Hello,

We are a start-up building equipment for power-line crews. We need a live-line robot that joins a branch lead to an energised 10 kV overhead conductor, so that the lineman need not touch the line. It is a remotely worked robot arm on its own equipment box. It rides at the tip of an insulated boom, beside his bucket. We want the first units with crews soon, and then about 60 a year. It is a premium product: safety and reliability come before price.

The boom's flat bracket takes four M12 bolts at 360 × 120 mm. The robot may weigh 140 kg. Leaving the arm aside, it may take up 1.1 m across and 0.9 m front to back. The tool's mounting face must reach 1.1 m forward of the shoulder, with 3 kg at the clamp. One charge must give two hours of work.

Lines are 10 to 20 mm in diameter and leads 10 to 16 mm. We use parallel-groove clamps with two M10 bolts whose heads shear at 20 N m. The clamp maker will set the bolt spacing and jaw shape to suit you. Tightening should take no more than two minutes, and the clamp stays on the line.

Other tools will follow, so please give the arm an ISO 9409-1-50-4-M6 face. Crews change tools by hand, without spanners, and need places to park two on the robot. Somebody will lean on those places, so allow for 200 N.

The robot works outdoors in rain, from −10 to +45 °C. It must never form a path from the line to the boom or to another phase, and each finished robot must pass a withstand test for 10 kV work. The lineman must be able to stop everything from the bucket. A lost radio link must also stop it, and the arm must not drop when power goes.

Regards

The designer's answer:

**What the job asks**

The worst mechanical case is the arm stretched level with 3 kg at the clamp. I estimate 385 N m at the shoulder, 204 N m at the elbow and 72 N m at the first wrist joint, still to be tested. The worst electrical case is a conductor touching any part of the arm, so a single insulator at the tool is not enough.

**Keeping the line away from the boom**

1. **Arm, frame and battery float as one body.** Bonding the arm to the boom would be simpler, but one failed cover would then connect line to boom. Instead the frame stands on four 24 kV epoxy post insulators, 230 mm high. With 385 N m on their 300 × 210 mm pattern, the worst post sees about 1.1 kN from tilting, against its 4 kN rating.

2. **The supply is on board.** A cable from the truck would bridge those posts. A 48 V, 30 Ah lithium iron phosphate pack holds 1.44 kWh, which lasts 2.4 h at a mean 600 W.

3. **A ribbed acetal insulator carries the tool.** It keeps 180 mm of solid plastic between the metal adapter and the crown screws. Three Ø126 mm sheds lengthen the wet surface. The tool has its own battery and radio, so no wire crosses.

4. **The arm wears 3 mm nylon covers.** Interleaved rings close the gaps at the first two wrist joints, for about 180 mm through air, to be tested. The covers have no drain, since that would be a hole in the insulation. Each link's plastic sleeve has 2 mm of end play, because over 30 K it grows about 1.3 mm more than its tube.

5. **The box is plastic.** A metal shell would bring frame potential within the crew's reach. Screws of lid, hatch and grilles are nylon. The tool rests have steel screws, so they hang on a laminate beam and arm. The front fans stand on 120 mm ducts.

**Reaching and holding the clamp**

6. **Six joints, with links of 610 and 570 mm.** The arm reaches 1.1 m forward with the elbow still bent by nearly 70°. Three equal wrist barrels, square to each other, let one joint design serve three times. A compact in-line wrist would need another design.

7. **Three sizes of hollow joint.** Each has a frameless motor, a strain-wave gear with a crossed-roller bearing, and a spring-applied brake. Continuous torque is motor torque × ratio × 0.75:

| Joint | Needed | Motor and gear | Rated (gear's mean limit) / peak | Brake |
|---|---|---|---|---|
| Base, shoulder | 385 N m (shoulder) | 3.2 × 161 × 0.75 = 386 | 280 / 480 | 644 |
| Elbow | 204 N m | 1.7 × 161 × 0.75 = 205 | 140 / 225 | 322 |
| Wrists | 72 N m | 0.8 × 121 × 0.75 = 73 | 64 / 112 | 121 |

One size smaller fails: the elbow unit gives 205 N m where the shoulder needs 385. Larger units would add mass along the arm. Stretched level, all three loads exceed the gears' mean limits, so the arm may only pass through that pose, and holds there on its brakes while the clamp runs. Whether that spares the gears enough stays open.

8. **Links are 6061 aluminium tubes joined by spigots, radial screws and a locating pin.** The forearm's waist is Ø73/68 mm. 204 N m over its 9,400 mm³ section modulus gives 22 MPa. Its root spigot is 40 mm long, because it takes the elbow's moment.

9. **The bus runs inside.** Three cores form an 8.6 mm bundle in the large joints' 16 mm cable tubes. The tube turns with the output and keeps the cores off the motor shaft, which spins at about 2,280 rpm.

**Making the connection**

10. **One gearmotor turns both bolts.** A 17-tooth pinion stands between two 40-tooth gears. A second motor would add about 0.7 kg at the far end of the arm. Shearing both heads together takes 2 × 20 × 17/40 / 0.95 = 17.9 N m. The motor is rated at 15 N m and gives 22 N m at peak, so it works above its rating only at the end.

11. **The far jaw rocks under a saddle nut,** so it bears on both conductors when they differ in size. Two 10 mm conductors use 20 of the 21 mm stroke.

12. **A 300 N self-locking actuator wedges the lead** against the cradle, in line with the clamp's groove, and keeps its grip when power goes.

13. **Tools change at four captive wing screws.** With wing nuts the screws could turn too, and a loose nut could be dropped. Each wing screw goes through a tapped land in the insulator's flange into a steel insert in the tool's changer plate. Undone, its 8 mm of thread has 9 mm of room above the land, which keeps it from falling out. A pilot and a dowel locate the face. Two acetal forks on the box's left side park tools by their stems.

**Stopping**

14. **Stopping needs no working link.** The console's stop button, or loss of its radio, opens two contactors in series and the brake supply. Springs then close all six brakes. A second radio stop cuts the tool's drives.

**Making 60 a year**

- Frame: laser-cut S235 plate and sawn tube, welded. The foot's seat is machined afterwards, so that welding cannot tilt the arm.
- Joint housings and elbow bracket: milled 6061. Foot, output flanges, tool flange and link tubes: turned.
- Covers: sintered PA12, sealed and painted. Fourteen different halves would need fourteen injection moulds for 60 sets a year.
- Box shell and tool hood: rotomoulded HDPE, with cheap moulds, even walls and generous radii. A router cuts the openings.
- Lid: vacuum-formed ABS with 3° of draft on its skirt. Hatch: flat ABS, laser-cut.
- Pinion: hobbed 42CrMo4. Gears: hobbed C45. Both are induction-hardened.
- Bought: motors, reducers, bearings, brakes, encoders, seals, battery, controller, safety parts, console, gearmotor and actuator.

**Assembly and service**

1. Build each joint on the bench and run it in.
2. Bolt the frame onto its post insulators; fit battery and electrics.
3. Lift the shell and then the pedestal over the boom plate from below; fit rests, foot, lid and hatch.
4. Join the arm from the base outward, sliding on sleeves and labyrinth rings. Thread and plug the bus, then fit the caps.
5. Close the covers with silicone; fit insulator, cuff and tool.
6. Test brakes, stops and insulation.

Electrics are serviced through the side hatch. Charging socket and isolator are behind a rear port, for use on the ground. The lid comes off only after the arm, because the base housing is wider than the lid's hole.

**Check against the brief**

- Mass 140 kg: not shown. The estimate of 125 kg leaves out the longer insulation and the tool's insulating covers, which must be added in; to be weighed.
- Space 1.1 × 0.9 m: met, about 0.96 × 0.78 m over forks, grilles and port.
- Bracket and ISO tool face: met, M12 nuts at 360 × 120 mm and four M6 threads on a 50 mm circle.
- Reach 1.1 m: met, 610 + 570 + 121 = 1,301 mm forward.
- 3 kg at the clamp: to be tested. The motors of the shoulder, the elbow and the first wrist joint have almost no margin when stretched level. The torques with the longer insulation and the tool's insulating covers, and their mean over a work cycle at 1.1 m, must be worked out first; where they exceed the table, that joint needs a larger motor or gear.
- Two hours: to be tested. The 600 W budget gives 2.4 h, but less in the cold. Two hours take 83% of the pack, so I need its capacity at −10 °C from the maker, and a larger or heated pack if it gives less.
- Conductor sizes: met within the jaw's stroke; clamping to be tested.
- 20 N m at each bolt: met, 22 × 0.95 × 40/17 / 2 = 24.6 N m available.
- Two minutes: met, 14 turns at 9.2 rpm take 91 s for the full stroke.
- Clamp stays on the line: to be tested. The gripper opens by 6 mm, and the tool backs off the sheared bolts.
- Two tools parked: met, with forks 410 mm apart for hoods 340 mm wide. Hand tool change: met, with four wing screws that stay in the insulator's flange.
- 200 N on a rest: to be tested. I calculate 13 MPa in the fork and 20 MPa in bending in the laminate arm.
- Rain and temperature: to be tested.
- Stop and holding without power: provided; to be tested on every robot.
- Insulation: not met yet, and then to be tested. Several cover seams, the wells of the cover screws, the cuff's lap and the lid's rear edge give less than 120 mm and rely on silicone or seals. Longer laps at the covers and the lid, interleaved rings at the cuff as at the first two wrist joints, and an insulating liner beneath that takes the cover screws in place of the metal, must bring each of these paths to 120 mm without counting silicone or seals. This may make the covers bulkier and will make the arm heavier, so the torques of the stretched arm must be worked out again: its shoulder, elbow and first wrist motors have only 1 N m each to spare. The tool's aluminium back plate, foot, stem and changer collar are live and partly bare or only painted or anodised, so they could join the line to another phase; they need insulating covers.
- Price: not costed.

I have yet to put the longer insulation paths and the tool's insulating covers into the model below. They hold up its release: I won't let a robot go to a crew without them.

design.py (build123d, millimetres) builds the pieces and their assembly, and ends with product, the parts list, where each made piece names the folder of its shop programs. Its other words: bodies: what moves as one, the first standing still; joins: how the copies of a body hold; joints: a tree, each at 0 in the pose drawn; stops: copies that meet at the end of a range; couples: gears, screws, belts and cables; springs: their two ends; cables: drawn only; order: each copy with the way it comes from, and how far; show: about six seconds of the product at work; stands: false if it is held, hung or bolted down; mounted: what a wall, door or bench holds; beside: lies by the product; yearly: how many are made in a year; spec: the ratings, loads, sizes and flows of such a product; drives: what moves each axis; tools: tool points with their payload. Part 1 of 4:

FILE: design.py
"""Live-line robot for 10 kV overhead lines: equipment box, six-axis arm in insulating covers, insulator and clamp tool."""
import math
from collections import defaultdict
from functools import cache

from build123d import *


class Sizes:
    def __init__(self, **named):
        self.__dict__.update(named)


UP = (Align.CENTER, Align.CENTER, Align.MIN)
DOWN = (Align.CENTER, Align.CENTER, Align.MAX)
PITCH = {3: 0.5, 4: 0.7, 5: 0.8, 6: 1.0, 8: 1.25, 10: 1.5}
CLEARANCE = {3: 3.4, 4: 4.5, 5: 5.5, 6: 6.6, 8: 9, 10: 11}
CAP_HEAD = {3: 5.5, 4: 7, 5: 8.5, 6: 10, 8: 13, 10: 16}
SUNK_HEAD = {4: 9, 5: 11.2, 6: 13.4, 10: 22.4}
LEAD_IN, SLIP, BOND, TIGHT = 0.5, 0.04, 0.06, 0.015  # chamfer, play of a pilot, play of a bonded seat, grip of a bearing's seat (m5, N7)
FLOAT = 0.015  # play of a bearing ring or hub that slides on its seat (H7, g6)
CAM_GRIP = 0.035  # press fit of a wave generator, which has to hold the gear's thrust

# ---------------------------------------------------------------- arm
BASE_Y, SHOULDER_Z = 155, 912
SHOULDER_OFFSET, UPPER_ARM, ELBOW_OFFSET, FOREARM, WRIST_OFFSET = 240, 610, 240, 570, 160
AZIMUTH, LEAN, BEND, WRIST_PITCH, TOOL_YAW = 48.5, 13.5, 52, 18.5, 15

# Links and joints meet in a spigot and a cup, with a locating pin and radial countersunk screws
CUP_WALL, PIN_D, PIN_LENGTH, PIN_HOLE = 5, 3, 8, 4.5
LARGE = Sizes(d=112, play=0.06, length=19, wall=8, screw=5, count=8, cup=25)
MEDIUM = Sizes(d=86, play=0.04, length=17, wall=8, screw=5, count=8, cup=22)
SMALL = Sizes(d=70, play=0.04, length=13, wall=7, screw=4, count=6, cup=17)
LONG = Sizes(d=70, play=0.04, length=40, wall=7, screw=5, count=8)  # root of the forearm, which takes the elbow's moment

# Inside of the joints. z = 0 is the seat of the gear, +z runs back to the cap, +x is the branch.
GEAR_PILOT, SEAL_WIDTH, BEARING_WIDTH, FRONT_WALL, STATOR_Z, END_TURNS = 2, 4, 7, 13, 15, 7
PLATE, NOTCH, WINDOW, BRAKE_LENGTH, ENCODER_RING, HEAD_HEIGHT = 10, 16, 26, 23, 5, 10
SPRING_ROOM, SPRING_FREE, TAIL_WIDTH = 1, 2.5, 4  # wave spring behind the motor's rear bearing; width of the cable tube's bearing
KEY, OUTER_SCREWS, INNER_SCREWS = Sizes(w=3, length=10, depth=1.8), 12, 16
BOARD, LOW_SPACER, CAP_WALL = 1.6, 50, 3
SPACER_ANGLES, PLATE_ANGLES, BRAKE_ANGLES, HEAD_ANGLES = (30, 150, 270), (45, 135, 225, 315), (90, 210, 330), (0, 180)
# All sockets stand on top of a driver board, and their leads come up through notches in its rim. No two uses on a board share a kind of plug, but the bus in and out.
SOCKET_ANGLES = Sizes(branch=296, bore=60, motor=180, brake=85, encoder=100, wrists=332)
LEAD_ANGLES, NOTCH_ANGLES = Sizes(branch=0, motor=225, brake=117, encoder=123), (0, 120, 225)
SOCKETS = {"Large bus socket": (22, 8, 22), "Bus socket": (16, 6, 16), "Motor socket": (13, 6, 16),  # width, depth, and height with the plug in
           "Signal socket": (11, 5, 9), "Two-pole socket": (7, 5, 10), "Relay socket": (14, 5, 17)}
SOCKET_PINS = {"Large bus socket": [(-7.5, 2.8), (7.5, 2.8), *((y, 0.9) for y in (-2.5, 0, 2.5))], "Bus socket": [(-5.5, 1.9), (5.5, 1.9), *((y, 0.9) for y in (-2, 0, 2))],
               "Motor socket": [(y, 1.8) for y in (-4.2, 0, 4.2)], "Signal socket": [(1.5 * k - 3.75, 0.65) for k in range(6)],
               "Two-pole socket": [(y, 0.9) for y in (-1.5, 1.5)], "Relay socket": [(3 * k - 4.5, 1.2) for k in range(4)]}
# The bus is three loose cores that lie on a circle: plus and minus in FEP, and a cable of 3 x 0.5 mm2 for CAN and the brake line.
ARM_BUS = Sizes(socket="Large bus socket", cores=(3.9, 3.9, 3.6), circle=4.7)  # 6 mm2
WRIST_BUS = Sizes(socket="Bus socket", cores=(2.7, 2.7, 3.6), circle=3.8)  # 2.5 mm2
STRAIGHT, WIRE_BEND = 2, 3.2  # a lead leaves its plug straight, and then bends on so many diameters
BIG_BOARD = Sizes(name="Large driver board", d=104, hole=18, spacers=47, spacer=45, sockets=46, inner=26, notches=47, notch=10, bus=ARM_BUS, fused=WRIST_BUS, lead=5)
SMALL_BOARD = Sizes(name="Small driver board", d=82, hole=14, spacers=36, spacer=35, sockets=35, inner=18, notches=37, notch=8, bus=WRIST_BUS, fused=None, lead=4)


def joint_sizes(**given):
    """The sizes of a joint, with the places along its axis that follow from them."""
    j = Sizes(**given)
    j.gear_length = j.hat + j.race + 1 + j.ring
    j.rim = j.gear_length + j.flange + j.cup.cup
    j.nose_z, j.cam_z = -j.gear_length + 6.5, -j.gear_length + 20.5
    j.plate_z = STATOR_Z + j.stack + 1
    j.brake_z = j.plate_z + PLATE
    j.encoder_z = j.brake_z + BRAKE_LENGTH
    j.tail_z = j.encoder_z + 1 + ENCODER_RING
    j.tube_z = j.encoder_z + HEAD_HEIGHT + 1 + ENCODER_RING
    j.board_z = j.brake_z + LOW_SPACER
    j.cap_z = j.board_z + BOARD + j.board.spacer
    j.key_zs = (j.cam_z - 7, j.brake_z + 8)
    return j


JOINT_32 = joint_sizes(size=32, ratio=161, r=73, hub=64, length=128, shoulder=88, corner=8, branch=LARGE, cup=LARGE, flange=10, pads=(52, 48),
                       gear=142, split=118, spline=110, flex=80, hat=5, race=27, ring=20, outer_circle=132, inner_circle=100, screw=5, screw_length=40,
                       stator=115, air_gap=70, stack=44, shaft=35, nose=32, bore=24, bearing=47, tube=22, tube_bore=16, tail=Sizes(number=6704, bore=20, d=27),
                       chamber=138, plate_circle=127, plate_screw=4, brake=80, preload=350, board=BIG_BOARD)
JOINT_25 = joint_sizes(size=25, ratio=161, r=61, hub=61, length=122, shoulder=65, corner=1, branch=LARGE, cup=MEDIUM, flange=8, pads=(44, 46),
                       gear=110, split=92, spline=85, flex=63, hat=4, race=23, ring=16, outer_circle=102, inner_circle=77, screw=4, screw_length=35,
                       stator=94, air_gap=56, stack=36, shaft=30, nose=28, bore=20, bearing=42, tube=18, tube_bore=13, tail=Sizes(number=6703, bore=17, d=23),
                       chamber=114, plate_circle=104, plate_screw=4, brake=72, preload=250, board=BIG_BOARD)
JOINT_20 = joint_sizes(size=20, ratio=121, r=47, hub=48, length=90, shoulder=50, corner=5, branch=SMALL, cup=SMALL, flange=7, pads=(34, 32),
                       gear=90, split=74, spline=70, flex=50, hat=3, race=20, ring=14, outer_circle=82, inner_circle=62, screw=3, screw_length=30,
                       stator=70, air_gap=42, stack=30, shaft=25, nose=23, bore=17, bearing=37, tube=15, tube_bore=9, tail=Sizes(number=6701, bore=12, d=18),
                       chamber=88, plate_circle=79, plate_screw=3, brake=56, preload=150, board=SMALL_BOARD)
BRACKET = Sizes(r=42, hub=0, top=42, shoulder=46, corner=2, branch=LONG, pads=(30, 28), waist=76, foot=ELBOW_OFFSET - JOINT_25.hub - JOINT_25.rim)
UPPER_TUBE = Sizes(fits=(LARGE, LARGE), lands=(40, 40), length=UPPER_ARM - JOINT_32.shoulder - JOINT_25.shoulder)
FORE_TUBE = Sizes(fits=(LONG, SMALL), lands=(50, 30), length=FOREARM - BRACKET.shoulder - JOINT_20.shoulder)
FOOT_D, FOOT_T, FOOT_CIRCLE, FOOT_Z = 190, 14, 170, SHOULDER_Z - JOINT_32.hub - JOINT_32.rim  # four M8 and two dowels of 8
FOOT_NECK, FOOT_BOLT_ANGLES, FOOT_DOWEL_ANGLES, DOWEL_SEAT = LARGE.d + 2 * CUP_WALL, (0, 90, 180, 270), (225, 315), 7.99
DOWEL_HOLE, DOWEL_SLOT, FOOT_SEAT = 8.04, 11, Sizes(d=FOOT_D + 4, depth=0.5)  # one dowel enters a hole, the other a slot; the seat is milled after welding
FLANGE_T, ISO_BOSS, ISO_CIRCLE, ISO_RECESS = 11, 63, 50, 31.5  # ISO 9409-1-50-4-M6

# Covers, about the point where a joint's axis meets its branch: a barrel from open to cap, and a neck along +x.
WALL, LAP, PARTING, OVERLAP, SLEEVE_SEAT, SLEEVE_PLAY = 3, 6, -0.1, 22, 25, 2  # over 30 K a sleeve grows by 1.3 more than its tube
UPPER_SLEEVE, FORE_SLEEVE = 150, 100
# In the gaps of J4 and J5 the ribs of a fixed and a turning ring interleave, so that the way from the outside to metal is 180 through air and over 200 along a surface.
# A V-ring keeps each labyrinth dry; a third shuts the cuff's lap, and an O-ring its top. The covers have no drain, which would be a hole in the insulation
MAZE = Sizes(hub=94, ribs=5, rib=1.5, gap=1, tip=1.5, disc=2.5, low=-39, seat=137, play=0.3, bed=0.4)  # play on a pilot; bed of silicone in a cover
V_RING = Sizes(bore=MAZE.hub + 2 * MAZE.ribs * (MAZE.rib + MAZE.gap), d=132, width=8, grip=2.5, press=0.4)
CUFF_SEAL = Sizes(cord=3, depth=2.3, width=4, z=61)
SHOULDER_COVER = Sizes(on=JOINT_32, r=120, open=-124, cap=133, edge=7, neck=112, seam=122, lap=OVERLAP, blend=13, sleeve=0, rows=(), lip=0)
ARM_COVER = Sizes(on=JOINT_32, r=120, open=-115, cap=118, edge=22, neck=110, seam=160, blend=0, sleeve=UPPER_SLEEVE, rows=((20, 116, 111, 3.4), (85, 117, 113, 2.7)), lip=0)
ELBOW_COVER = Sizes(on=JOINT_25, r=97, open=-118, cap=110, edge=24, neck=93, seam=162, blend=0, sleeve=UPPER_SLEEVE, rows=((15, 93, 100, 3), (85, 95, 99, 2.3)), lip=0)
FOREARM_COVER = Sizes(on=BRACKET, r=96, open=-119, cap=98, edge=6, neck=76, seam=128, blend=14, sleeve=FORE_SLEEVE, rows=(), lip=90, lip_length=OVERLAP)
WRIST_1_COVER = Sizes(on=JOINT_20, r=72, open=-72, cap=120, edge=6, neck=63, seam=112, blend=8, sleeve=FORE_SLEEVE, rows=(), lip=0)
WRIST_2_COVER = Sizes(on=JOINT_20, r=72, open=-72, cap=108, edge=8, neck=66, seam=86, lap=0, blend=11, sleeve=0, rows=(), lip=0)
WRIST_3_COVER = Sizes(on=JOINT_20, r=73, open=-115, cap=108, edge=8, neck=66, seam=86, lap=0, blend=16, sleeve=0, rows=(), lip=V_RING.bore / 2, lip_length=V_RING.width - MAZE.tip)
WELL, PLUG = 9.5, Sizes(d=9.7, length=6)  # a silicone plug shuts each screw well
SKIRT_R, SKIRT_H, SKIRT_CIRCLE, SKIRT_BOSS = 160, 35, 270, 22
CUFF_R, CUFF_LOW, CUFF_HIGH, CUFF_SCREWS = 80, -35, 66, (10, 28)
FLANGE_Z = JOINT_20.hub + JOINT_20.rim + FLANGE_T
CUFF_LEDGE = V_RING.width - WRIST_3_COVER.open - FLANGE_Z

# ---------------------------------------------------------------- insulator and tool changer, from the tool flange
ADAPTER_D, ADAPTER_H, ADAPTER_SCREWS, ADAPTER_BORE = 70, 22, 14, 36
SOCKET_D, SOCKET_H, CORE_D, CROWN_D, CROWN_CIRCLE, INSULATOR_H = 96, 37, 68, 88, 64, 220
SHED_D, SHED_ZS, SHED_ROOT, SHED_TIP = 126, (102, 132, 162), 14, 5
SQUARE, SQUARE_PITCH, WHITE_T, BLACK_T, SQUARE_HOLE = 138, 114, 13, 8, 40
COLLAR_PILOT, CHANGER_PIN, PIN_SEATS = BLACK_T + 4, Pos(0, 56), Sizes(press=5.96, slip=6.05)  # pilot and dowel cross the face that the wing screws close
# The wing screws are captive: their thread is screwed through a tapped land at the white flange's underside, and has room above it when they are undone
WING_SCREW, WING_INSERT = Sizes(length=23, thread=8, neck=4.5, land=4), Sizes(d=9, length=7.5, head=13, t=1.5)
COLLAR_D, COLLAR_H, COLLAR_FLOOR, COLLAR_CIRCLE, COLLAR_SCREWS, COLLAR_SCREW_Z = 92, 42, 12, 60, 10, 33
STEM_D, STEM_H, STEM_FLANGE = 72, 77, (116, 96, 6)
STEM_BORE, STEM_HOLLOW, STEM_LAND = 59, 66, 30  # the wall is thick only where it is tapped

# ---------------------------------------------------------------- clamp tool, from the top of the stem; x runs along the conductor
HOOD_FRONT, HOOD_BACK, HOOD_WALL, HOOD_TOP, HOOD_BEVEL, HOOD_EDGE = -150, 20, 3, 376, 65, 6
HOOD_UPPER, HOOD_LOWER, HOOD_STEP = Sizes(w=340, z=180), Sizes(w=270, z=60), Sizes(w=192, z=16, front=-100)
TAB, HOOD_NOTCH = Sizes(w=80, front=-85, back=-40, top=397), Sizes(w=106, z=323)
BACK = Sizes(w=220, upper=180, low=4, high=335, t=4)
PACK_COVER = Sizes(back=124, high=134, wall=2, floor=4)
COVER_RIB, COVER_SEAM = Sizes(y=101, z=92, w=22, h=75, t=3), Sizes(y=117, w=1, depth=0.5)  # on each side of that cover
TOOL_FOOT = Sizes(w=104, front=-40, base=10, web=14, high=38, window=(56, 30, 9), window_y=-14)
FOOT_BOLTS, WEB_BOLTS = [(x, y) for x in (-43, 43) for y in (-30, 12)], [(x, z) for x in (-24, 24) for z in (18, 31)]
HOOD_OPENINGS = [(146, 30, 310, HOOD_WALL + 1), (TOOL_FOOT.w + 1, 4, 44, TOOL_FOOT.web + 0.5)]  # for the drive and for the foot: width, from, to, depth
HOOD_SCREWS = [(side * x, z) for side in (-1, 1) for x, z in ((100, 80), (82, 200), (82, 322))]
PACK_SCREWS = [(x, z) for x in (-102, 102) for z in (12, 126)]
PACK, PACK_Z, PACK_FEET, PACK_PAD = (140, 64, 26), 69, 158, 2
PACK_BOLTS = [(x, PACK_Z) for x in (-PACK_FEET / 2, PACK_FEET / 2)]
TIP_HOLES, TIP_HOLE = PACK_BOLTS + [(x, z) for x, z in PACK_SCREWS if z > HOOD_LOWER.z], 5  # room in the hood for the tips of these screws
TOOL_BOARD, TOOL_BOARD_Z, TOOL_BOARD_HOLES = (100, 60), 110, (90, 50)
GROMMETS, SWITCH_AT, JACK_AT = Sizes(supply=(-68, 116), gripper=(0, 147)), (60, 160), (-50, 90)
RECEIVER, RECEIVER_Z = Sizes(size=(30, 70, 16), fins=0, terminals={"lead": (0, 0)}), 59  # of the stop signal
TOOL_SOCKETS = Sizes(supply=(-40, 4), stop=(-24, 5), motor=(0, 21), gripper=(-24, 23), switch=(40, 2), lamp=(24, 21))
TOOL_BOARD_SOCKETS = {"supply": "Bus socket", "stop": "Relay socket", "motor": "Motor socket", "gripper": "Two-pole socket", "switch": "Signal socket", "lamp": "Signal socket"}
# Clamp drive. Its z runs out of the back plate's inner face towards the clamp, its y downward.
# Each bolt's outer head shears off at 20 N m and about 10 kN, and stays on its magnet. Both tighten together, which takes 18 N m and 3.7 A at the pinion, with 5% lost in the mesh.
DRIVE_Z, MODULE, BACKLASH, SHIM = 255, 1.25, 0.1, 1
PINION = Sizes(teeth=17, width=20, bore=10.03, key=Sizes(w=3, length=18, depth=1.8), holes=0)  # keyed, and bonded to the motor's shaft of 10
GEAR = Sizes(teeth=40, width=14, bore=12, key=Sizes(w=4, length=14, depth=2.5), holes=6, hole=9, circle=31)
SPINDLE_X = MODULE * (PINION.teeth + GEAR.teeth) / 2
CASE = Sizes(h=66, cover=11, depth=28, pocket=GEAR.width + 2 * SHIM, skin=2.5, web=((20, 33), (54, 12)), middle=45, bolts=(28, 54), motor_circle=35, pilot=25, lip=25, pins=28)
CRADLE = Sizes(w=128, h=96, base=6, screws=(90, 84), cheek=92, cheek_w=8, line=14, horn=(78, 24), shelf=(22, 16, 5), beam=(69, 8, 100), rib=12, lug=14, play=0.5)
SPINDLE = Sizes(d=GEAR.bore, journal=12.01, neck=16, head=24, tip=27, hexagon=16.2, floor=21.6, bearing=28, race=8)
# Parallel-groove clamp for a line of 10 to 20 and a lead of 10 to 16. The bolts draw a saddle nut, under which the far jaw rocks about a point between the conductors
# until it bears on both: by 13.3 degrees on a line of 20 and a lead of 10, by 7.2 the other way on 10 and 16. Two conductors of 10 take 20 of the stroke. Springs hold it open and square.
JAW = Sizes(w=110, h=76, t=18, seat=37, groove=10, depth=3, grooves=24, open=24, stroke=21, bolt=75, lead_in=4, lip=(62, 20), wing=12, rock=14, slot=24)
SADDLE, JAW_SPRING = Sizes(w=96, h=34, t=13), Sizes(d=16, wire=1.2, free=44, pocket=8)
BOLT_HEAD = Sizes(across=16, h=6.4, neck=7, gap=2.6)
LEAD_D, THIN_LEAD = 16, 10
# Lead gripper. From the lead's middle, with z towards the cradle's cheeks. The sloping flank of each finger wedges the lead between a cheek and the finger's own flat flank,
# which is level with the floor of the jaw's groove: so a lead of any size lies on that floor. 300 N hold about 250 N along the lead. It closes 9.5 further on a lead of 10, and opens by its travel to let go.
YOKE = Sizes(t=24, tip=2, top=-30, low=-38, slope=40, root=4.5, nose=-4, pins=68, pin=6, seat=5.98, pin_length=50, travel=6)
ACTUATOR = Sizes(size=(50, 24, 52), top=YOKE.low - YOKE.travel, rod=10, rod_length=34, screws=36, screw_z=-62)

# ---------------------------------------------------------------- box
BOX_W, BOX_D, BOX_LOW, BOX_TOP, BOX_WALL, BOX_EDGE = 780, 760, 235, 742, 5, 12
FRONT_LOW, BEVEL_Y, BREATHER, BREATHER_HOLE = 375, -80, (340, 70), 10  # the breather lies this far right, and up the bevel
# Gaskets of soft closed-cell EPDM sponge are squeezed by a third, at about 100 N a screw; a nylon spacer at each screw stops them there
FOAM, FOAM_GAP, FOAM_W, FOAM_HOLE, RING_FOAM, RING_GAP = 6, 4, 20, 8, 3, 2
LID_Z, LID_T, LID_SKIRT, LID_EDGE, LID_PLAY, LID_HOLE = BOX_TOP + FOAM_GAP, 3.7, 12, 6, 3, FOOT_NECK + 6
LID_BEAD, BEAD_R, BEAD_X, BEAD_LENGTH = 5, 17, 376, 750  # a bead along each side; rain runs off at the front and the back
LID_STEP, LID_SPACER, SEAL_STRETCH = (300, 288), 35, 3  # a step of the bead's height under the skirt, and a V-ring on the foot, keep water from the hole
TOP_OPENING, LID_SCREWS = (686, 670), [(178 * i, 173 * k) for i in range(-2, 3) for k in range(-2, 3) if 2 in (abs(i), abs(k))]
VENT, VENT_HOLE, FAN, FAN_PITCH, VENT_X, VENT_Z, HATCH_VENT = 148, 116, 120, 105, 183, 646, (-130, 615)
LOUVRES, LOUVRE_PITCH, LOUVRE_LOW = 11, 11, -50
HATCH_MARGIN, HATCH_LAP, HATCH_T = 24, 30, 4
HATCH_CORNERS, HATCH_SPANS = [(-341, 703), (341, 703), (341, 274), (-71, 274), (-341, 400)], (5, 3, 3, 2, 2)
HATCH_SCREWS = [(a + (c - a) * k / n, b + (d - b) * k / n) for (a, b), (c, d), n in zip(HATCH_CORNERS, HATCH_CORNERS[1:] + HATCH_CORNERS[:1], HATCH_SPANS) for k in range(n)]
# The frame and all that is wired to it may be at line potential, so no metal screw that crosses a wall comes nearer to it than this. Those of lid, hatch, port and grilles are nylon, set in silicone.
# The rests hang on laminate, the fans on ducts, and the isolator and the charging socket, which are used only on the ground, stand behind a port in the rear wall
LIVE_GAP = 120
DUCT = Sizes(length=LIVE_GAP, wall=1.5, flange=3, lug=8, lug_d=11, turn=45)
SWITCH_XS, SWITCH_Z, SWITCH_HOLE, SWITCH_PLATE = Sizes(isolator=35, charge=-35), 520, 22.5, (410, 70)
PORT = Sizes(d=205, t=7, hole=165, bore=150, rim=166, depth=12, pitch=4, well=80, circle=186, screws=6)
# The lineman's radio console, on the rim of his bucket, carries the stop and the reset. Its hooks and the screen's stand and lead are left off
CONSOLE = Sizes(at=(875, -55), turn=-45, size=(320, 130, 75), stop=(130, -30), reset=(130, 30), sticks=((75, -30), (-130, 35)), screen=(200, 20, 220), screen_x=-45, lean=45)
PEDESTAL_W, PEDESTAL_D, PEDESTAL_Y, PEDESTAL_T, PEDESTAL_R = 450, 320, 90, 4, 12
RING, RING_T = (504, 344), 10
RING_SCREWS = [(x, PEDESTAL_Y + y) for x in (-240, 240) for y in (-125, 0, 125)]
REST_YS, REST_LENGTH, REST_BLOCK, REST_LOW, REST_HIGH, REST_SCREW_Z, REST_PITCH = (-205, 205), 170, 48, 708, 753, 722, 120
FORK_LENGTH, FORK_WIDTH, FORK_T, FORK_SLOT, LID_ROOM = 151, 150, 14, 76, 9
# Welded frame and what it carries
POST, POST_WALL, POST_X, POST_YS = 40, 2.5, 190, (-30, 210)
BOOM_PLATE, BOOM_T, BOOM_BOLTS = (436, 306), 10, (360, 120)
# Arm, frame and battery are bonded as one, and stand on four post insulators inside the pedestal, where no wire or metal screw bridges them; its nylon screws are set in silicone
SUPPORT = Sizes(h=BOX_LOW + BOX_WALL - BOOM_T, end=70, core=58, rib=84, ribs=6, pitch=28, thread=20, places=(300, 210))
DECK, DECK_Y, DECK_T = (540, 340), 108, 6
ARM_PLATE, ARM_PLATE_Y, ARM_PLATE_T = (430, 340), 115, 8
POST_LOW, POST_TOP = BOX_LOW + BOX_WALL + DECK_T, LID_Z + LID_BEAD - LID_SPACER - ARM_PLATE_T
FOOT_H = FOOT_Z - POST_TOP - ARM_PLATE_T + FOOT_SEAT.depth
BEAM = Sizes(w=30, length=560, h=36, z=712, land=15, well=11)
REST_ARM, REST_ARM_T, REST_ARM_Y, REST_BOLTS, LAP_PITCH = (200, 110), 15, 30, [(-200, 5), (-200, 55)], 80
REST_SLOT = (19, 9, 4)  # lets the beam follow the moulded wall by 5 each way
RIVET_NUT = Sizes(d=7, length=12, head=10, t=1)
BATTERY, BATTERY_FEET, EARTH_AT = (380, 160, 200), (404, 120), (-245, 20)
PANEL, PANEL_Z, PANEL_T, PANEL_SLOT, PANEL_SCREW_Y, ROW, TERMINAL = (580, 340), 495, 4, (300, 44), 158, 92, 6
BATTERY_TERMINALS = {"minus": (120, -30), "plus": (120, 30), "charge": (SWITCH_XS.charge, 30)}
DEVICES = {  # places on the panel, case, cooling fins, and terminals on the front
    "Arm controller": Sizes(at=[(-100, ROW)], size=(200, 110, 55), fins=9, terminals={"supply": (-85, -40), "can": (-30, -40), "net": (85, 40), "watchdog": (85, 0)}),
    "Safety relay": Sizes(at=[(80, ROW)], size=(68, 100, 70), fins=0, terminals={"supply": (-24, -20), "watchdog": (-24, 0), "coil 1": (8, -40), "coil 2": (-24, -40), "mirror 1": (24, -40), "mirror 2": (-8, -40),
                                                                                 "stop": (20, 0), "reset": (24, 20), "transmitter": (8, 40), "brakes in": (-8, 20), "brakes out": (-24, 20)}),
    "Console receiver": Sizes(at=[(-245, ROW)], size=(60, 100, 32), fins=0, terminals={"supply": (0, -40), "stop": (15, 10), "reset": (15, 30)}),
    "Stop transmitter": Sizes(at=[(160, ROW)], size=(50, 100, 28), fins=0, terminals={"relay": (0, 40)}),
    "Radio": Sizes(at=[(245, ROW)], size=(70, 100, 28), fins=0, terminals={"net": (0, 40)}),
    "Converter": Sizes(at=[(-245, -ROW)], size=(60, 100, 40), fins=3, terminals={"plus": (-18, -40), "minus": (18, -25), "controller": (0, 40), "relay": (20, 40), "receiver": (0, 20), "fan 1": (-20, 40), "fan 2": (-20, 25)}),
    "Power module": Sizes(at=[(-105, -ROW)], size=(120, 100, 45), fins=5, terminals={"plus": (45, 0), "minus": (45, 35), "arm": (0, 38), "brakes": (22, 38), "can": (-25, 38), "return": (-45, -25), "earth": (-45, 0)}),
    "Contactor": Sizes(at=[(140, -ROW), (40, -ROW)], size=(56, 56, 58), fins=0, terminals={"in": (14, 0), "out": (-14, 0), "coil": (0, 19), "mirror": (0, -19)}),
    "Fuse holder": Sizes(at=[(245, -ROW)], size=(44, 90, 24), fins=0, terminals={"in": (0, 30), "out": (0, -10), "converter": (-12, -35), "brakes": (14, -35)}),
}


# ================================================================ features
def chamfered(points):
    """A closed half section through (diameter, z) or (diameter, z, chamfer), with the chamfers cut."""
    out = []
    for k, (d, z, *size) in enumerate(points):
        for other in (points[k - 1], points[(k + 1) % len(points)]) if size else ():
            way = Vector((other[0] - d) / 2, other[1] - z).normalized() * size[0]
            out.append((d + 2 * way.X, z + way.Y))
        out += [] if size else [(d, z)]
    return out


def section(points, plane=Plane.XZ):
    """That half section as a sketch to revolve."""
    with BuildSketch(plane) as sketch:
        Polygon(*[(d / 2, z) for d, z in chamfered(points)], align=None)
    return sketch.sketch


def ring(outer, inner, low, high, edge=0.0):
    cut = (edge,) if edge else ()
    return section([(inner, low, *cut), (outer, low, *cut), (outer, high, *cut), (inner, high, *cut)])


def around(d, z, angles, down=False):
    """Places on a bolt circle that look up the axis, or down it."""
    return [Rot(Z=a) * Pos(d / 2, 0, z) * Rot(X=180 * down) for a in angles]


def spaced(count):
    return [360 / count * (k + 0.5) for k in range(count)]


def radial(d, z, angles):
    """Places on a cylinder that look outward."""
    return [Rot(Z=a) * Pos(d / 2, 0, z) * Rot(Y=90) for a in angles]


def grid(w, h):
    return [(x, y) for x in (-w / 2, w / 2) for y in (-h / 2, h / 2)]


def ears(device):
    """Where a bought case is screwed down, along its height."""
    return [way * (device.size[1] / 2 + 7) for way in (-1, 1)]


def facing(origin, normal):
    """A place that looks along a normal."""
    return Location(Plane(origin, z_dir=normal))


def core_depth(thread, depth):
    return depth + 3 * PITCH[thread]


def holes(places, d, depth):
    with Locations(*places):
        Cylinder(d / 2, depth, align=DOWN, mode=Mode.SUBTRACT)


def blind_threads(places, thread, depth):
    holes(places, thread, depth)
    holes(places, thread - PITCH[thread], core_depth(thread, depth))


def countersunk(places, thread, depth):
    holes(places, CLEARANCE[thread], depth)
    with Locations(*[p * Pos(Z=0.5) for p in places]):
        Cone(0.5, SUNK_HEAD[thread] / 2 + 0.5, SUNK_HEAD[thread] / 2, align=DOWN, mode=Mode.SUBTRACT)


def spigot_screws(fit, d):
    return radial(d, fit.length / 2, spaced(fit.count))


def pin_place(fit):
    return Pos(fit.d / 2 + CUP_WALL / 2, 0, 0)


def spigot_holes(fit, at):
    """Tapped holes round a spigot that stands on z = 0 of at, and the reamed hole of its locating pin."""
    holes([at * p for p in spigot_screws(fit, fit.d)], fit.screw, fit.wall + 1)
    holes([at * pin_place(fit)], PIN_D, PIN_HOLE)


def cup_holes(fit, at):
    """The holes of a cup that goes over such a spigot."""
    countersunk([at * p for p in spigot_screws(fit, fit.d + 2 * CUP_WALL)], fit.screw, CUP_WALL + 1)
    holes([at * pin_place(fit) * Rot(X=180)], PIN_D + 0.1, PIN_HOLE)


def spigot_profile(fit, z, way=1):
    """From the shoulder at z over the tip to the bore."""
    return [(fit.d - fit.play, z), (fit.d - fit.play, z + way * fit.length, LEAD_IN), (fit.d - 2 * fit.wall, z + way * fit.length, LEAD_IN)]


# ================================================================ joints: made pieces
def branch_place(j):
    return Location(Plane((j.shoulder, 0, j.hub), x_dir=(0, 0, -1), z_dir=(1, 0, 0)))


def pad_places(j, side):
    """Where a cover half is screwed to the flat side of a housing."""
    return [facing((j.pads[0], side * j.r, j.hub + way * j.pads[1]), (0, side, 0)) for way in (-1, 1)]


def add_barrel(j, low, high):
    """A barrel that is round at the back and square towards its branch, with the branch's spigot."""
    with BuildSketch(Plane.XY.offset(low)) as outline:
        Circle(j.r)
        Rectangle(j.shoulder, 2 * j.r, align=(Align.MIN, Align.CENTER))
        chamfer(outline.vertices().group_by(Axis.X)[-1], j.corner)
    extrude(outline.sketch, high - low)
    with Locations(branch_place(j)):
        Cylinder((j.branch.d - j.branch.play) / 2, j.branch.length - LEAD_IN, align=UP)
        with Locations((0, 0, j.branch.length - LEAD_IN)):
            Cone((j.branch.d - j.branch.play) / 2, (j.branch.d - j.branch.play) / 2 - LEAD_IN, LEAD_IN, align=UP)


def housing_bore(j):
    """Gear pilot, shaft seal, front bearing, stator seat and rear chamber."""
    return [(0, -GEAR_PILOT - 1), (j.gear + 4, -GEAR_PILOT), (j.gear + SLIP, -GEAR_PILOT, LEAD_IN), (j.gear + SLIP, 0), (j.shaft + 10, 0, LEAD_IN), (j.shaft + 10, SEAL_WIDTH), (j.shaft + 7, SEAL_WIDTH),
            (j.shaft + 7, FRONT_WALL - BEARING_WIDTH), (j.bearing + FLOAT, FRONT_WALL - BEARING_WIDTH), (j.bearing + FLOAT, FRONT_WALL, LEAD_IN), (j.stator - 4, FRONT_WALL),
            (j.stator - 4, STATOR_Z + END_TURNS), (j.stator + BOND, STATOR_Z + END_TURNS), (j.stator + BOND, j.plate_z, LEAD_IN), (j.chamber, j.plate_z), (j.chamber, j.length, 1),
            (j.chamber + 4, j.length), (0, j.length + 1)]


def make_housing(j):
    with BuildPart() as housing:
        add_barrel(j, -GEAR_PILOT, j.length)
        revolve(section(housing_bore(j)), mode=Mode.SUBTRACT)
        tip = branch_place(j) * Pos(Z=j.branch.length)
        holes([tip], j.branch.d - 2 * j.branch.wall, j.shoulder + j.branch.length - j.r)
        holes([tip], WINDOW, j.shoulder + j.branch.length - j.stator / 2 - 2)  # cable window
        spigot_holes(j.branch, branch_place(j))
        blind_threads(around(j.outer_circle, 0, spaced(OUTER_SCREWS), down=True), j.screw, 10)
        blind_threads(around(j.plate_circle, j.plate_z, PLATE_ANGLES), j.plate_screw, 9)
        blind_threads(pad_places(j, 1) + pad_places(j, -1), 4, 10)
    return housing.part


def shaft_profile(j, grind=0.0):
    """Nose for the wave generator, seal and front bearing, collar, rotor seat, rear bearing, tail for brake and encoder, with the cable tube's bearing in it."""
    nose, journal, tail, rotor_z = j.nose + CAM_GRIP + grind, j.shaft + TIGHT + grind, j.nose - FLOAT + grind, STATOR_Z + END_TURNS
    seat, floor = j.tail.d - TIGHT - grind, j.tail_z - TAIL_WIDTH
    return [(j.bore, j.nose_z, LEAD_IN), (nose, j.nose_z, LEAD_IN), (nose, j.cam_z), (journal, j.cam_z, 0.3), (journal, FRONT_WALL), (j.shaft + 3.5, FRONT_WALL),
            (j.shaft + 3.5, rotor_z - 4), (j.shaft + 7, rotor_z - 4), (j.shaft + 7, rotor_z), (j.shaft + 3, rotor_z), (j.shaft + 3, j.plate_z, 0.3), (journal, j.plate_z),
            (journal, j.brake_z, 0.3), (tail, j.brake_z), (tail, j.tail_z, LEAD_IN), (seat, j.tail_z, 0.3), (seat, floor), (j.bore, floor)]


def key_places(j):
    return [Location(Plane((j.nose / 2 - KEY.depth, 0, z), x_dir=(0, 0, 1), z_dir=(1, 0, 0))) for z in j.key_zs]


def make_motor_shaft(j):
    with BuildPart() as shaft:
        revolve(section(shaft_profile(j)))
        with BuildSketch(*map(Plane, key_places(j))):
            SlotOverall(KEY.length, KEY.w)
        extrude(amount=KEY.w, mode=Mode.SUBTRACT)
    return shaft.part


def flange_profile(j):
    """Cup for the next link, bore for the cable tube, pilot for the circular spline."""
    outer, floor = j.cup.d + 2 * CUP_WALL, -j.gear_length - j.flange
    return [(j.tube - 1 + BOND, floor, LEAD_IN), (j.cup.d, floor), (j.cup.d, -j.rim, LEAD_IN), (outer, -j.rim, 0.3), (outer, GEAR_PILOT - j.gear_length, LEAD_IN),
            (j.spline + SLIP, GEAR_PILOT - j.gear_length, LEAD_IN), (j.spline + SLIP, -j.gear_length), (j.tube - 1 + BOND, -j.gear_length, 0.2)]


def make_output_flange(j):
    with BuildPart() as flange:
        revolve(section(flange_profile(j)))
        holes(around(j.inner_circle, -j.gear_length, spaced(INNER_SCREWS)), CLEARANCE[j.screw], j.flange)
        cup_holes(j.cup, Pos(Z=-j.rim))
    return flange.part


def cable_tube_profile(j):
    """Bonded seat in the flange, seal, journal that slides into the bearing in the motor shaft's tail, seat of the encoder ring."""
    low, neck, seat, journal = -j.gear_length - j.flange, j.tail_z - TAIL_WIDTH - 1, j.tube_z - ENCODER_RING, j.tail.bore - FLOAT
    return [(j.tube_bore, low, 0.3), (j.tube - 1, low, 0.3), (j.tube - 1, -j.gear_length), (j.tube, -j.gear_length), (j.tube, neck, 0.3), (journal, neck), (journal, seat, 0.2),
            (j.tail.bore - 1, seat), (j.tail.bore - 1, j.tube_z, 0.3), (j.tube_bore, j.tube_z, 0.3)]


def make_cable_tube(j):
    with BuildPart() as tube:
        revolve(section(cable_tube_profile(j)))
    return tube.part


def plate_profile(j):
    """The rear bearing floats in its seat. A wave spring under the lip holds the shaft against the front bearing, with more than the gear's thrust."""
    lip = j.plate_z + BEARING_WIDTH + SPRING_ROOM
    return [(j.bearing + FLOAT, j.plate_z, LEAD_IN), (j.chamber - SLIP, j.plate_z, LEAD_IN), (j.chamber - SLIP, j.brake_z, 0.3), (j.shaft + 7, j.brake_z, 0.3), (j.shaft + 7, lip), (j.bearing + FLOAT, lip)]


def notch_centre(j):
    return j.brake / 2 + 1 + NOTCH / 2


def make_bearing_plate(j):
    with BuildPart() as plate:
        revolve(section(plate_profile(j)))
        with BuildSketch(Plane.XY.offset(j.plate_z)):  # notches for the bus cable and the motor lead
            with PolarLocations(notch_centre(j) + j.r / 2, 2):
                SlotCenterToCenter(j.r, NOTCH)
        extrude(amount=PLATE, mode=Mode.SUBTRACT)
        holes(around(j.plate_circle, j.brake_z, PLATE_ANGLES), CLEARANCE[j.plate_screw], PLATE)
        holes(around(j.brake - 8, j.brake_z, BRAKE_ANGLES) + around(2 * j.board.spacers, j.brake_z, SPACER_ANGLES), 3, PLATE)
    return plate.part


def make_joint_cap(j):
    rim, lip = j.length + 0.3, j.chamber - 0.6
    with BuildPart() as cap:
        revolve(section([(0, j.cap_z), (2 * j.r - 4, j.cap_z, 3), (2 * j.r - 4, rim + 4), (lip - 3, rim + 2), (lip - 3, rim - 3), (lip, rim - 3, LEAD_IN), (lip, rim),
                         (2 * j.r, rim), (2 * j.r, j.cap_z + CAP_WALL, 4), (0, j.cap_z + CAP_WALL)]))
        holes(around(2 * j.board.spacers, j.cap_z + CAP_WALL, SPACER_ANGLES), CLEARANCE[3], CAP_WALL)
    return cap.part


def pin_holes(socket, place):
    for y, d in SOCKET_PINS[socket]:
        holes([place * Pos(0, y, BOARD)], d, BOARD)


def driver_sockets(b):
    """Each socket's piece and its place on the board."""
    pieces = {"branch": b.bus.socket, "bore": b.bus.socket, "motor": "Motor socket", "brake": "Two-pole socket", "encoder": "Signal socket"}
    if b.fused:
        pieces["wrists"] = b.fused.socket
    return {use: (piece, Rot(Z=getattr(SOCKET_ANGLES, use)) * Pos(X=b.inner if use == "encoder" else b.sockets)) for use, piece in pieces.items()}


def make_driver_board(b):
    with BuildPart() as board:
        with BuildSketch():
            Circle(b.d / 2)
            Circle(b.hole / 2, mode=Mode.SUBTRACT)
            with Locations(*around(2 * b.notches + b.notch, 0, NOTCH_ANGLES)):
                SlotCenterToCenter(b.notch, b.notch, mode=Mode.SUBTRACT)
        extrude(amount=BOARD)
        holes(around(2 * b.spacers, BOARD, SPACER_ANGLES), 3.2, BOARD)
        for socket, place in driver_sockets(b).values():
            pin_holes(socket, place)
    return board.part


# ================================================================ joints: bought pieces
# Teeth, balls, rollers, springs and O-rings inside the bought units are left off
def make_ring(outer, inner, low, high, edge=0.0):
    """A bearing ring, seal or encoder ring."""
    with BuildPart() as piece:
        revolve(ring(outer, inner, low, high, edge))
    return piece.part


def ball_track(bore, outer, width, gap):
    """The parting of a ball bearing's rings."""
    land = bore + 0.32 * (outer - bore) + gap
    return [(land, 0), (land, width / 2 - 0.8), (land - 1, width / 2), (land, width / 2 + 0.8), (land, width)]


def make_inner_ring(bore, outer, width):
    with BuildPart() as inner_ring:
        revolve(section([(bore, width, 0.3), (bore, 0, 0.3), *ball_track(bore, outer, width, 0)]))
    return inner_ring.part


def make_outer_ring(bore, outer, width):
    with BuildPart() as outer_ring:
        revolve(section([(outer, width, 0.3), (outer, 0, 0.3), *ball_track(bore, outer, width, 0.2)]))
    return outer_ring.part


def make_stator(j):
    with BuildPart() as stator:
        revolve(ring(j.stator, j.air_gap + 0.5, STATOR_Z + END_TURNS, STATOR_Z + j.stack - END_TURNS, 0.3))
        revolve(ring(j.stator - 6, j.air_gap + 4, STATOR_Z, STATOR_Z + j.stack, 2))  # windings
    return stator.part


def make_rotor(j):
    return make_ring(j.air_gap - 0.5, j.shaft + 3 + BOND, STATOR_Z + END_TURNS, STATOR_Z + j.stack - END_TURNS, 0.3)


def keyway_top(bore, key):
    return bore / 2 - key.depth + key.w + 0.2


def cut_keyway(bore, key, low, high):
    with Locations((0, 0, low)):
        Box(keyway_top(bore, key), key.w, high - low, align=(Align.MIN, Align.CENTER, Align.MIN), mode=Mode.SUBTRACT)


def make_wave_generator(j):
    front = -j.gear_length
    with BuildPart() as cam:
        revolve(ring(j.nose + 9, j.nose, front + 1.5, j.cam_z, 0.3))
        revolve(ring(j.flex - 12, j.nose + 4, front + 4, front + j.ring - 3))
        revolve(ring(j.flex - 2.4, j.flex - 13, front + 3, front + j.ring - 2, 0.5))  # flexible bearing
        cut_keyway(j.nose, KEY, j.nose_z, j.cam_z)
    return cam.part


def make_flexspline(j):
    mouth = 2 - j.gear_length
    with BuildPart() as hat:
        revolve(section([(j.flex - 2, mouth), (j.flex, mouth), (j.flex, -2), (j.split, -2), (j.split, -j.hat), (j.gear, -j.hat), (j.gear, 0, LEAD_IN), (j.split, 0), (j.split, -1), (j.flex - 2, -1)]))
        holes(around(j.outer_circle, 0, spaced(OUTER_SCREWS)), CLEARANCE[j.screw], j.hat)
    return hat.part


def make_circular_spline(j):
    with BuildPart() as spline:
        revolve(ring(j.spline, j.flex + 0.4, -j.gear_length, j.ring - j.gear_length, LEAD_IN))
        holes(around(j.inner_circle, j.ring - j.gear_length, spaced(INNER_SCREWS)), CLEARANCE[j.screw], j.ring)
    return spline.part


def race_line(j, gap):
    """The parting of the crossed-roller bearing's rings, from front to back."""
    middle = -j.hat - j.race / 2
    return [(j.split + gap, middle - 4), (j.split + gap - 6, middle), (j.split + gap, middle + 4)]


def make_outer_race(j):
    front = -j.hat - j.race
    with BuildPart() as race:
        revolve(section([(j.gear, -j.hat), (j.gear, front, LEAD_IN), (j.split, front), *race_line(j, 0), (j.split, -j.hat)]))
        holes(around(j.outer_circle, -j.hat, spaced(OUTER_SCREWS)), CLEARANCE[j.screw], j.race)
    return race.part


def inner_race_threads(j):
    return around(j.inner_circle, j.ring - j.gear_length, spaced(INNER_SCREWS), down=True)


def make_inner_race(j):
    front = j.ring - j.gear_length
    with BuildPart() as race:
        revolve(section([(j.flex + 4, -j.hat - 1), (j.flex + 4, front), (j.split - 0.2, front), *race_line(j, -0.2), (j.split - 0.2, -j.hat - 1)]))
        holes(inner_race_threads(j), j.screw, 14)
    return race.part


def head_places(j, z):
    return around(j.brake - 10, z, HEAD_ANGLES)


def make_brake(j):
    """Pressure plate, armature and coil body of a spring-applied brake, round the friction disc."""
    z, room = j.brake_z, j.brake - 15
    with BuildPart() as brake:
        revolve(section([(j.nose + 12, z), (j.brake, z), (j.brake, j.encoder_z, LEAD_IN), (j.nose + 12, j.encoder_z), (j.nose + 12, z + 6.2), (room, z + 6.2), (room, z + 2.8), (j.nose + 12, z + 2.8)]))
        holes(around(j.brake - 8, j.encoder_z, BRAKE_ANGLES), CLEARANCE[3], BRAKE_LENGTH)
        holes(around(j.brake - 8, j.encoder_z, BRAKE_ANGLES), 6, 4)
        holes(head_places(j, j.encoder_z), 3, 9)
    return brake.part


def make_brake_disc(j):
    with BuildPart() as disc:
        revolve(ring(j.nose + 7, j.nose, j.brake_z, j.encoder_z + 1, 0.3))
        with BuildSketch(Plane.XY.offset(j.brake_z + 3)):
            Circle(j.brake / 2 - 8.5)
            Circle(j.nose / 2 + 1, mode=Mode.SUBTRACT)
        extrude(amount=3)
        cut_keyway(j.nose, KEY, j.brake_z, j.encoder_z + 1)
    return disc.part


def make_encoder_head(j):
    """One board on two feet reads the motor's ring below it and the output's ring above it."""
    top = j.encoder_z + HEAD_HEIGHT
    with BuildPart() as head:
        revolve(ring(j.brake - 2, j.tube + 3, top - 3, top))
        with Locations(*head_places(j, j.encoder_z)):
            Cylinder(3.5, HEAD_HEIGHT - 1, align=UP)
        holes(head_places(j, top), CLEARANCE[3], HEAD_HEIGHT)
    return head.part


# Both encoder rings sit on clamp hubs, so that a joint comes apart for its brake, seals and gear; the hubs' slits and screws are left off
def make_motor_encoder_ring(j):
    return make_ring(j.nose + 14, j.nose - FLOAT, j.encoder_z + 1, j.tail_z, 0.3)


def make_output_encoder_ring(j):
    return make_ring(j.nose + 14, j.tail.bore - 1, j.tube_z - ENCODER_RING, j.tube_z, 0.3)


def make_wave_spring(j):
    """Flat, at its fitted height."""
    return make_ring(j.bearing - 0.5, j.shaft + 7, j.plate_z + BEARING_WIDTH, j.plate_z + BEARING_WIDTH + SPRING_ROOM)


def make_shaft_seal(j):
    return make_ring(j.shaft + 10, j.shaft, 0, SEAL_WIDTH, LEAD_IN)


def make_tube_seal(j):
    return make_ring(j.nose, j.tube, 1.5 - j.gear_length, 1.5 + SEAL_WIDTH - j.gear_length, LEAD_IN)


def make_socket(width, depth, height):
    """A keyed board socket with its plug in it."""
    with BuildPart() as socket:
        Box(depth, width, 2 * height / 3, align=UP)
        Box(depth - 1, width - 1.5, height, align=UP)
        chamfer(socket.edges().filter_by(Axis.Z).group_by(Axis.Y)[-1], 1)
    return socket.part


# ================================================================ links
def link_tube_profile(t):
    first, second = ([(f.d - 2, f.length + 4), (f.d, f.length + 3), (f.d, 0, LEAD_IN), (f.d + 2 * CUP_WALL, 0, 0.3), (f.d + 2 * CUP_WALL, land), (f.d + 3, land + 12)] for f, land in zip(t.fits, t.lands))
    return first + [(d, t.length - z, *edge) for d, z, *edge in second[::-1]]


def tube_ends(t):
    return [Location(), Pos(Z=t.length) * Rot(X=180)]


def make_link_tube(t):
    with BuildPart() as tube:
        revolve(section(link_tube_profile(t)))
        for fitting, end in zip(t.fits, tube_ends(t)):
            cup_holes(fitting, end)
    return tube.part


BRACKET_SPIGOT = Pos(Z=-BRACKET.foot) * Rot(X=180)


def bracket_profile():
    b, collar = BRACKET, MEDIUM.d + 2 * CUP_WALL
    return [(b.waist, -b.top), (b.waist, 28 - b.foot), (collar, 8 - b.foot), (collar, -b.foot, 0.3), *spigot_profile(MEDIUM, -b.foot, -1), (MEDIUM.d - 2 * MEDIUM.wall, -b.top)]


def make_elbow_bracket():
    b = BRACKET
    with BuildPart() as bracket:
        add_barrel(b, -b.top, b.top)
        revolve(section(bracket_profile()))
        holes([Pos(Z=b.top - 6)], MEDIUM.d - 2 * MEDIUM.wall, 2 * b.top)
        holes([branch_place(b) * Pos(Z=LONG.length)], LONG.d - 2 * LONG.wall, LONG.length + b.shoulder)
        spigot_holes(MEDIUM, BRACKET_SPIGOT)
        spigot_holes(LONG, branch_place(b))
        blind_threads(pad_places(b, 1) + pad_places(b, -1), 4, 10)
    return bracket.part


def foot_profile():
    """A flange on the arm plate, a neck through the lid, and the spigot of the base joint."""
    return [(FOOT_D, -FOOT_H, LEAD_IN), (FOOT_D, FOOT_T - FOOT_H, 1), (FOOT_NECK, FOOT_T - FOOT_H, 3), (FOOT_NECK, 0, 0.3), *spigot_profile(LARGE, 0), (LARGE.d - 2 * LARGE.wall, -FOOT_H, LEAD_IN)]


def foot_holes(angles):
    return around(FOOT_CIRCLE, FOOT_T - FOOT_H, angles)


def make_foot():
    with BuildPart() as foot:
        revolve(section(foot_profile()))
        holes(foot_holes(FOOT_BOLT_ANGLES), CLEARANCE[8], FOOT_T)
        dowel, slot = foot_holes(FOOT_DOWEL_ANGLES)
        holes([dowel], DOWEL_HOLE, FOOT_T)
        with BuildSketch(Plane(slot.position)):
            SlotOverall(DOWEL_SLOT, DOWEL_HOLE)
        extrude(amount=-FOOT_T, mode=Mode.SUBTRACT)
        spigot_holes(LARGE, Location())
    return foot.part


def tool_flange_profile():
    """z = 0 is the ISO 9409-1-50-4-M6 face."""
    return [(0, -6), (ISO_RECESS, -6), (ISO_RECESS, 0, LEAD_IN), (ISO_BOSS, 0, LEAD_IN), (ISO_BOSS, -5), (SMALL.d + 2 * CUP_WALL, -5, LEAD_IN), (SMALL.d + 2 * CUP_WALL, -FLANGE_T, 0.3),
            *spigot_profile(SMALL, -FLANGE_T, -1), (SMALL.d - 2 * SMALL.wall, -FLANGE_T - 3), (0, -FLANGE_T - 3)]


FLANGE_SPIGOT = Pos(Z=-FLANGE_T) * Rot(X=180)


def make_tool_flange():
    with BuildPart() as flange:
        revolve(section(tool_flange_profile()))
        blind_threads(around(ISO_CIRCLE, 0, spaced(4)), 6, 8.5)
        holes(around(ISO_CIRCLE, 0, [0]), 6, 6)
        spigot_holes(SMALL, FLANGE_SPIGOT)
    return flange.part


# ================================================================ covers
def oval(x, across, along, fullness):
    """A section of a flowing neck: an ellipse at a fullness of 2, squarer above."""
    bulge = lambda value: math.copysign(abs(value) ** (2 / fullness), value)
    points = [Vector(x, across * bulge(math.cos(k * math.pi / 12)), along * bulge(math.sin(k * math.pi / 12))) for k in range(6, 30)]
    return Face(Wire([Edge.make_spline(points, periodic=True)]))

@cache
def cover_body(c, inset=0.0, past=0):
    """The outside of a cover, or with an inset a room in it, which runs past the open ends."""
    with BuildPart() as body:
        with Locations((0, 0, c.open - 40)):
            Cylinder(c.r - inset, c.cap - inset - c.open + 40, align=UP, rotation=(0, 0, 180))
        fillet(body.edges().sort_by(Axis.Z)[-1], c.edge)  # the same radius inside thickens this edge, which takes the knocks
        end = c.seam - (inset if c.sleeve else 0)
        if c.rows:
            loft([oval(x, across - inset, along - inset, fullness) for x, across, along, fullness in (*c.rows, (end, c.neck, c.neck, 2))])
        else:
            with Locations(Plane.YZ):
                Cylinder(c.neck - inset, c.seam + 40, align=UP, rotation=(0, 0, 90))
            fillet(body.edges().filter_by(GeomType.BSPLINE), c.blend + inset)
            split(bisect_by=Plane.YZ.offset(end - (0 if c.sleeve else inset)), keep=Keep.BOTTOM)
        if c.sleeve:
            fillet(body.faces().sort_by(Axis.X)[-1].edges(), 8 - inset)
        else:  # the neck runs on inside the next cover, for creepage, or ends at the collar of a labyrinth
            with Locations(Plane.YZ.offset(c.seam - 10)):
                Cylinder(c.neck - inset, c.lap + 10 + past, align=UP, rotation=(0, 0, 90))
        split(bisect_by=Plane.XY.offset(c.open + (inset if c.lip else -past)))
        if c.lip:
            with Locations((0, 0, c.open + 5)):
                Cylinder(c.lip - inset, c.lip_length + 5 + past, align=DOWN, rotation=(0, 0, 180))
    return body.part


def slab(low, high):
    """All that lies between two values of y."""
    return Solid.make_box(800, high - low, 800, Plane((-400, low, -400)))


def make_cover(c, side):
    """One half of a joint's cover. Wells take its nylon screws, and the half at +y has a tongue that laps under the other and is bedded in silicone."""
    pads = [Pos(Z=-c.on.hub) * p for p in pad_places(c.on, side)]
    with BuildPart() as bosses:
        with Locations(*pads):
            Cylinder(8, c.r, align=UP)
        add(cover_body(c, WALL / 2 - 0.15, 1), mode=Mode.INTERSECT)
    with BuildPart() as cover:
        add(cover_body(c))
        add(cover_body(c, WALL, 2), mode=Mode.SUBTRACT)
        if c.sleeve:  # seat that traps the link's sleeve
            seat, mouth = c.seam - SLEEVE_SEAT, c.sleeve + 0.6
            with Locations(Plane.YZ.offset(seat)):
                Cylinder(mouth / 2, 2 * SLEEVE_SEAT, align=UP, mode=Mode.SUBTRACT)
            socket = section([(c.sleeve - 10, seat - WALL), (mouth + 5, seat - WALL), (mouth + 5, c.seam - 2), (mouth, c.seam - 2), (mouth, seat), (c.sleeve - 10, seat)], Plane((0, 0, 0), x_dir=(0, 0, 1), z_dir=(0, 1, 0)))
            add(Solid.revolve(socket.face(), 360, Axis.X))
        if c in (WRIST_1_COVER, WRIST_2_COVER):  # seat of the fixed labyrinth ring, which runs on across the neck's opening
            with Locations((0, 0, c.open)):
                Cylinder(c.r - 1, -c.open - c.on.hub - GEAR_PILOT, align=UP, rotation=(0, 0, 180))
                Cylinder(MAZE.seat / 2, -c.open, align=UP, rotation=(0, 0, 180), mode=Mode.SUBTRACT)
        if side > 0:
            add(slab(-LAP, 400), mode=Mode.INTERSECT)
            add(slab(-LAP - 1, PARTING) - cover_body(c, WALL / 2 + 0.15, 1), mode=Mode.SUBTRACT)
        else:
            add(slab(-400, PARTING), mode=Mode.INTERSECT)
            add(cover_body(c, WALL / 2 - 0.15, 1) & slab(-LAP - 0.3, 1), mode=Mode.SUBTRACT)
        add(bosses.part)
        holes([p * Pos(Z=c.r) for p in pads], WELL, c.r - 4)
        holes([p * Pos(Z=5) for p in pads], CLEARANCE[4], 5)
    return cover.part


def maze_ribs(first):
    """Outer and inner diameter of every other rib of a labyrinth."""
    outers = [MAZE.hub + 2 * k * (MAZE.rib + MAZE.gap) for k in range(first, MAZE.ribs + 1, 2)]
    return [(d, d - 2 * MAZE.rib) for d in outers]


MAZE_FLOOR = -GEAR_PILOT - MAZE.disc


def make_fixed_labyrinth():
    """Lies on a wrist housing's face, round its gear; its rim is bedded in that joint's cover."""
    rim, bore = MAZE.seat - MAZE.bed, JOINT_20.gear + MAZE.play
    with BuildPart() as labyrinth:
        revolve(ring(rim, bore, MAZE_FLOOR, -GEAR_PILOT))
        revolve(ring(rim, rim - 2 * MAZE.rib, JOINT_20.hub + WRIST_1_COVER.open, MAZE_FLOOR))
        for outer, inner in [(MAZE.hub, bore), *maze_ribs(2)]:
            revolve(ring(outer, inner, MAZE.low + MAZE.disc + MAZE.tip, MAZE_FLOOR))
        levels = labyrinth.edges().filter_by(GeomType.CIRCLE).group_by(Axis.Z)
        chamfer(levels[0] + levels[-1], 0.3)
    return labyrinth.part


def make_turning_labyrinth():
    """Sits on a wrist's output flange, against the next housing; its rim is bedded in the next cover's neck, and its collar carries the V-ring."""
    j, c = JOINT_20, WRIST_2_COVER
    rim, bore, floor = 2 * (c.neck - WALL) - MAZE.bed, j.cup.d + 2 * CUP_WALL + MAZE.play, MAZE.low + MAZE.disc
    neck_end = c.seam - j.shoulder - j.rim + MAZE.bed / 2
    with BuildPart() as labyrinth:
        revolve(ring(rim, bore, MAZE.low, floor))
        revolve(ring(bore + 2 * MAZE.rib, bore, -j.rim, MAZE.low))
        for outer, inner in maze_ribs(1):
            revolve(ring(outer, inner, floor, MAZE_FLOOR - MAZE.tip))
        revolve(ring(rim, V_RING.bore, floor, neck_end))
        revolve(ring(2 * c.neck, V_RING.bore, neck_end, MAZE_FLOOR - V_RING.width))
        chamfer(labyrinth.edges().filter_by(GeomType.CIRCLE).group_by(Axis.Z)[-1], 0.3)
        holes([Pos(Z=-j.rim) * p for p in spigot_screws(j.cup, bore + 2 * WALL)], SUNK_HEAD[j.cup.screw] + 1, 2 * WALL)
    return labyrinth.part


def make_wrist_seal():
    """A V-ring: its body is stretched onto the seat, and its lip presses on the face above."""
    v = V_RING
    bore, tip = v.bore - v.grip, v.width + v.press
    with BuildPart() as seal:
        revolve(section([(bore, 0), (v.d - 5, 0), (v.d - 5, 3.5), (v.bore + 3, 4.5), (v.d, tip - 1), (v.d, tip), (bore, 5.5)]))
    return seal.part


def sleeve_length(link, first, second):
    return link - first.seam - second.seam + 2 * SLEEVE_SEAT - SLEEVE_PLAY


def make_sleeve(d, length):
    return make_ring(d, d - 2 * WALL, 0, length)


def skirt_screws(z):
    return around(SKIRT_CIRCLE, z, (60, 120, 240, 300))


def make_skirt():
    """Half of the flared foot under the shoulder cover; its lip stands inside that cover."""
    r, lip = SHOULDER_COVER.r, SHOULDER_COVER.r - 2 * WALL
    with BuildPart() as skirt:
        with BuildSketch(Plane.XZ):
            with BuildLine():
                Polyline((r + 1, SKIRT_H), (lip, SKIRT_H), (lip, SKIRT_H + OVERLAP), (lip - WALL, SKIRT_H + OVERLAP), (lip - WALL, SKIRT_H - WALL), (r, SKIRT_H - WALL), (SKIRT_R - 5, 10), (SKIRT_R - 5, 0), (SKIRT_R, 0), (SKIRT_R, 8))
                RadiusArc((SKIRT_R, 8), (SKIRT_R - 5, 15), -8)
                RadiusArc((SKIRT_R - 5, 15), (r + 1, SKIRT_H), 150)
            make_face()
        revolve()
        with Locations(*skirt_screws(LID_BEAD)):
            Cylinder(7, SKIRT_BOSS - LID_BEAD, align=UP)
        holes(skirt_screws(SKIRT_H), WELL, SKIRT_H - LID_BEAD - 4)
        holes(skirt_screws(LID_BEAD + 4), CLEARANCE[4], 4)
        add(slab(BOND / 2, 400), mode=Mode.INTERSECT)
    return skirt.part


def cuff_screws():
    return [facing((0, SOCKET_D / 2, z), (0, 1, 0)) for z in CUFF_SCREWS]


def make_cuff():
    """Half of the sleeve that turns with the tool flange and laps over the last wrist cover."""
    s, groove = CUFF_SEAL, CORE_D + 2 * CUFF_SEAL.depth
    with BuildPart() as cuff:
        with Locations((0, 0, CUFF_LOW)):
            Cylinder(CUFF_R, CUFF_HIGH - CUFF_LOW, align=UP)
        fillet(cuff.edges().sort_by(Axis.Z)[-1], 5)
        holes([Pos(Z=CUFF_HIGH - WALL)], 2 * (CUFF_R - WALL), CUFF_HIGH - CUFF_LOW)
        revolve(ring(groove + 2 * WALL, CORE_D, s.z - s.width / 2 - WALL, CUFF_HIGH - WALL))  # gland of the O-ring
        holes([Pos(Z=CUFF_HIGH)], CORE_D + 2 * MAZE.play, CUFF_HIGH)
        holes([Pos(Z=s.z + s.width / 2)], groove, s.width)
        revolve(ring(2 * CUFF_R - WALL, V_RING.bore - 2 * WALL, CUFF_LEDGE, CUFF_LEDGE + MAZE.disc))  # face for the V-ring's lip
        with Locations(*[p * Pos(Z=-1) for p in cuff_screws()]):
            Cylinder(7, CUFF_R - SOCKET_D / 2, align=UP)
        holes([Pos(Z=SOCKET_H)], SOCKET_D, SOCKET_H)
        holes([p * Pos(Z=CUFF_R) for p in cuff_screws()], WELL, CUFF_R - 4)
        holes([p * Pos(Z=4) for p in cuff_screws()], CLEARANCE[4], 4)
        add(slab(BOND / 2, 400), mode=Mode.INTERSECT)
    return cuff.part


def make_o_ring(bore, cord):
    with BuildPart() as o_ring:
        Torus((bore + cord) / 2, cord / 2)
    return o_ring.part


# ================================================================ insulator and tool changer
def adapter_profile():
    return [(0, -4), (ISO_RECESS - SLIP, -4, LEAD_IN), (ISO_RECESS - SLIP, 0), (ADAPTER_D - 0.1, 0, LEAD_IN), (ADAPTER_D - 0.1, ADAPTER_H, 1),
            (ADAPTER_BORE, ADAPTER_H), (ADAPTER_BORE, 4), (0, 4)]


def adapter_screws(d):
    return radial(d, ADAPTER_SCREWS, (0, 90, 180, 270))


def make_adapter():
    with BuildPart() as adapter:
        revolve(section(adapter_profile()))
        holes(around(ISO_CIRCLE, ADAPTER_H, spaced(4)), CLEARANCE[6], ADAPTER_H)
        holes(around(ISO_CIRCLE, ADAPTER_H, spaced(4)), 11, ADAPTER_H - 9)
        holes(around(ISO_CIRCLE, 0, [0], down=True), 6.1, 7)
        blind_threads(adapter_screws(ADAPTER_D), 5, 10)
    return adapter.part


CUFF_TURN = Rot(Z=45)


def cuff_threads():
    return [turn * p for turn in (CUFF_TURN, CUFF_TURN * Rot(Z=180)) for p in cuff_screws()]


def shed_profile():
    """The core from the socket to the crown, with its three sheds."""
    sheds = [p for z in SHED_ZS for p in ((CORE_D, z - SHED_ROOT / 2), (SHED_D, z - SHED_TIP / 2, 1), (SHED_D, z + SHED_TIP / 2, 1), (CORE_D, z + SHED_ROOT / 2))]
    return [(SOCKET_D, SOCKET_H), (CORE_D, SOCKET_H + 14), *sheds, (CORE_D, INSULATOR_H - 30), (CROWN_D, INSULATOR_H - 10)]
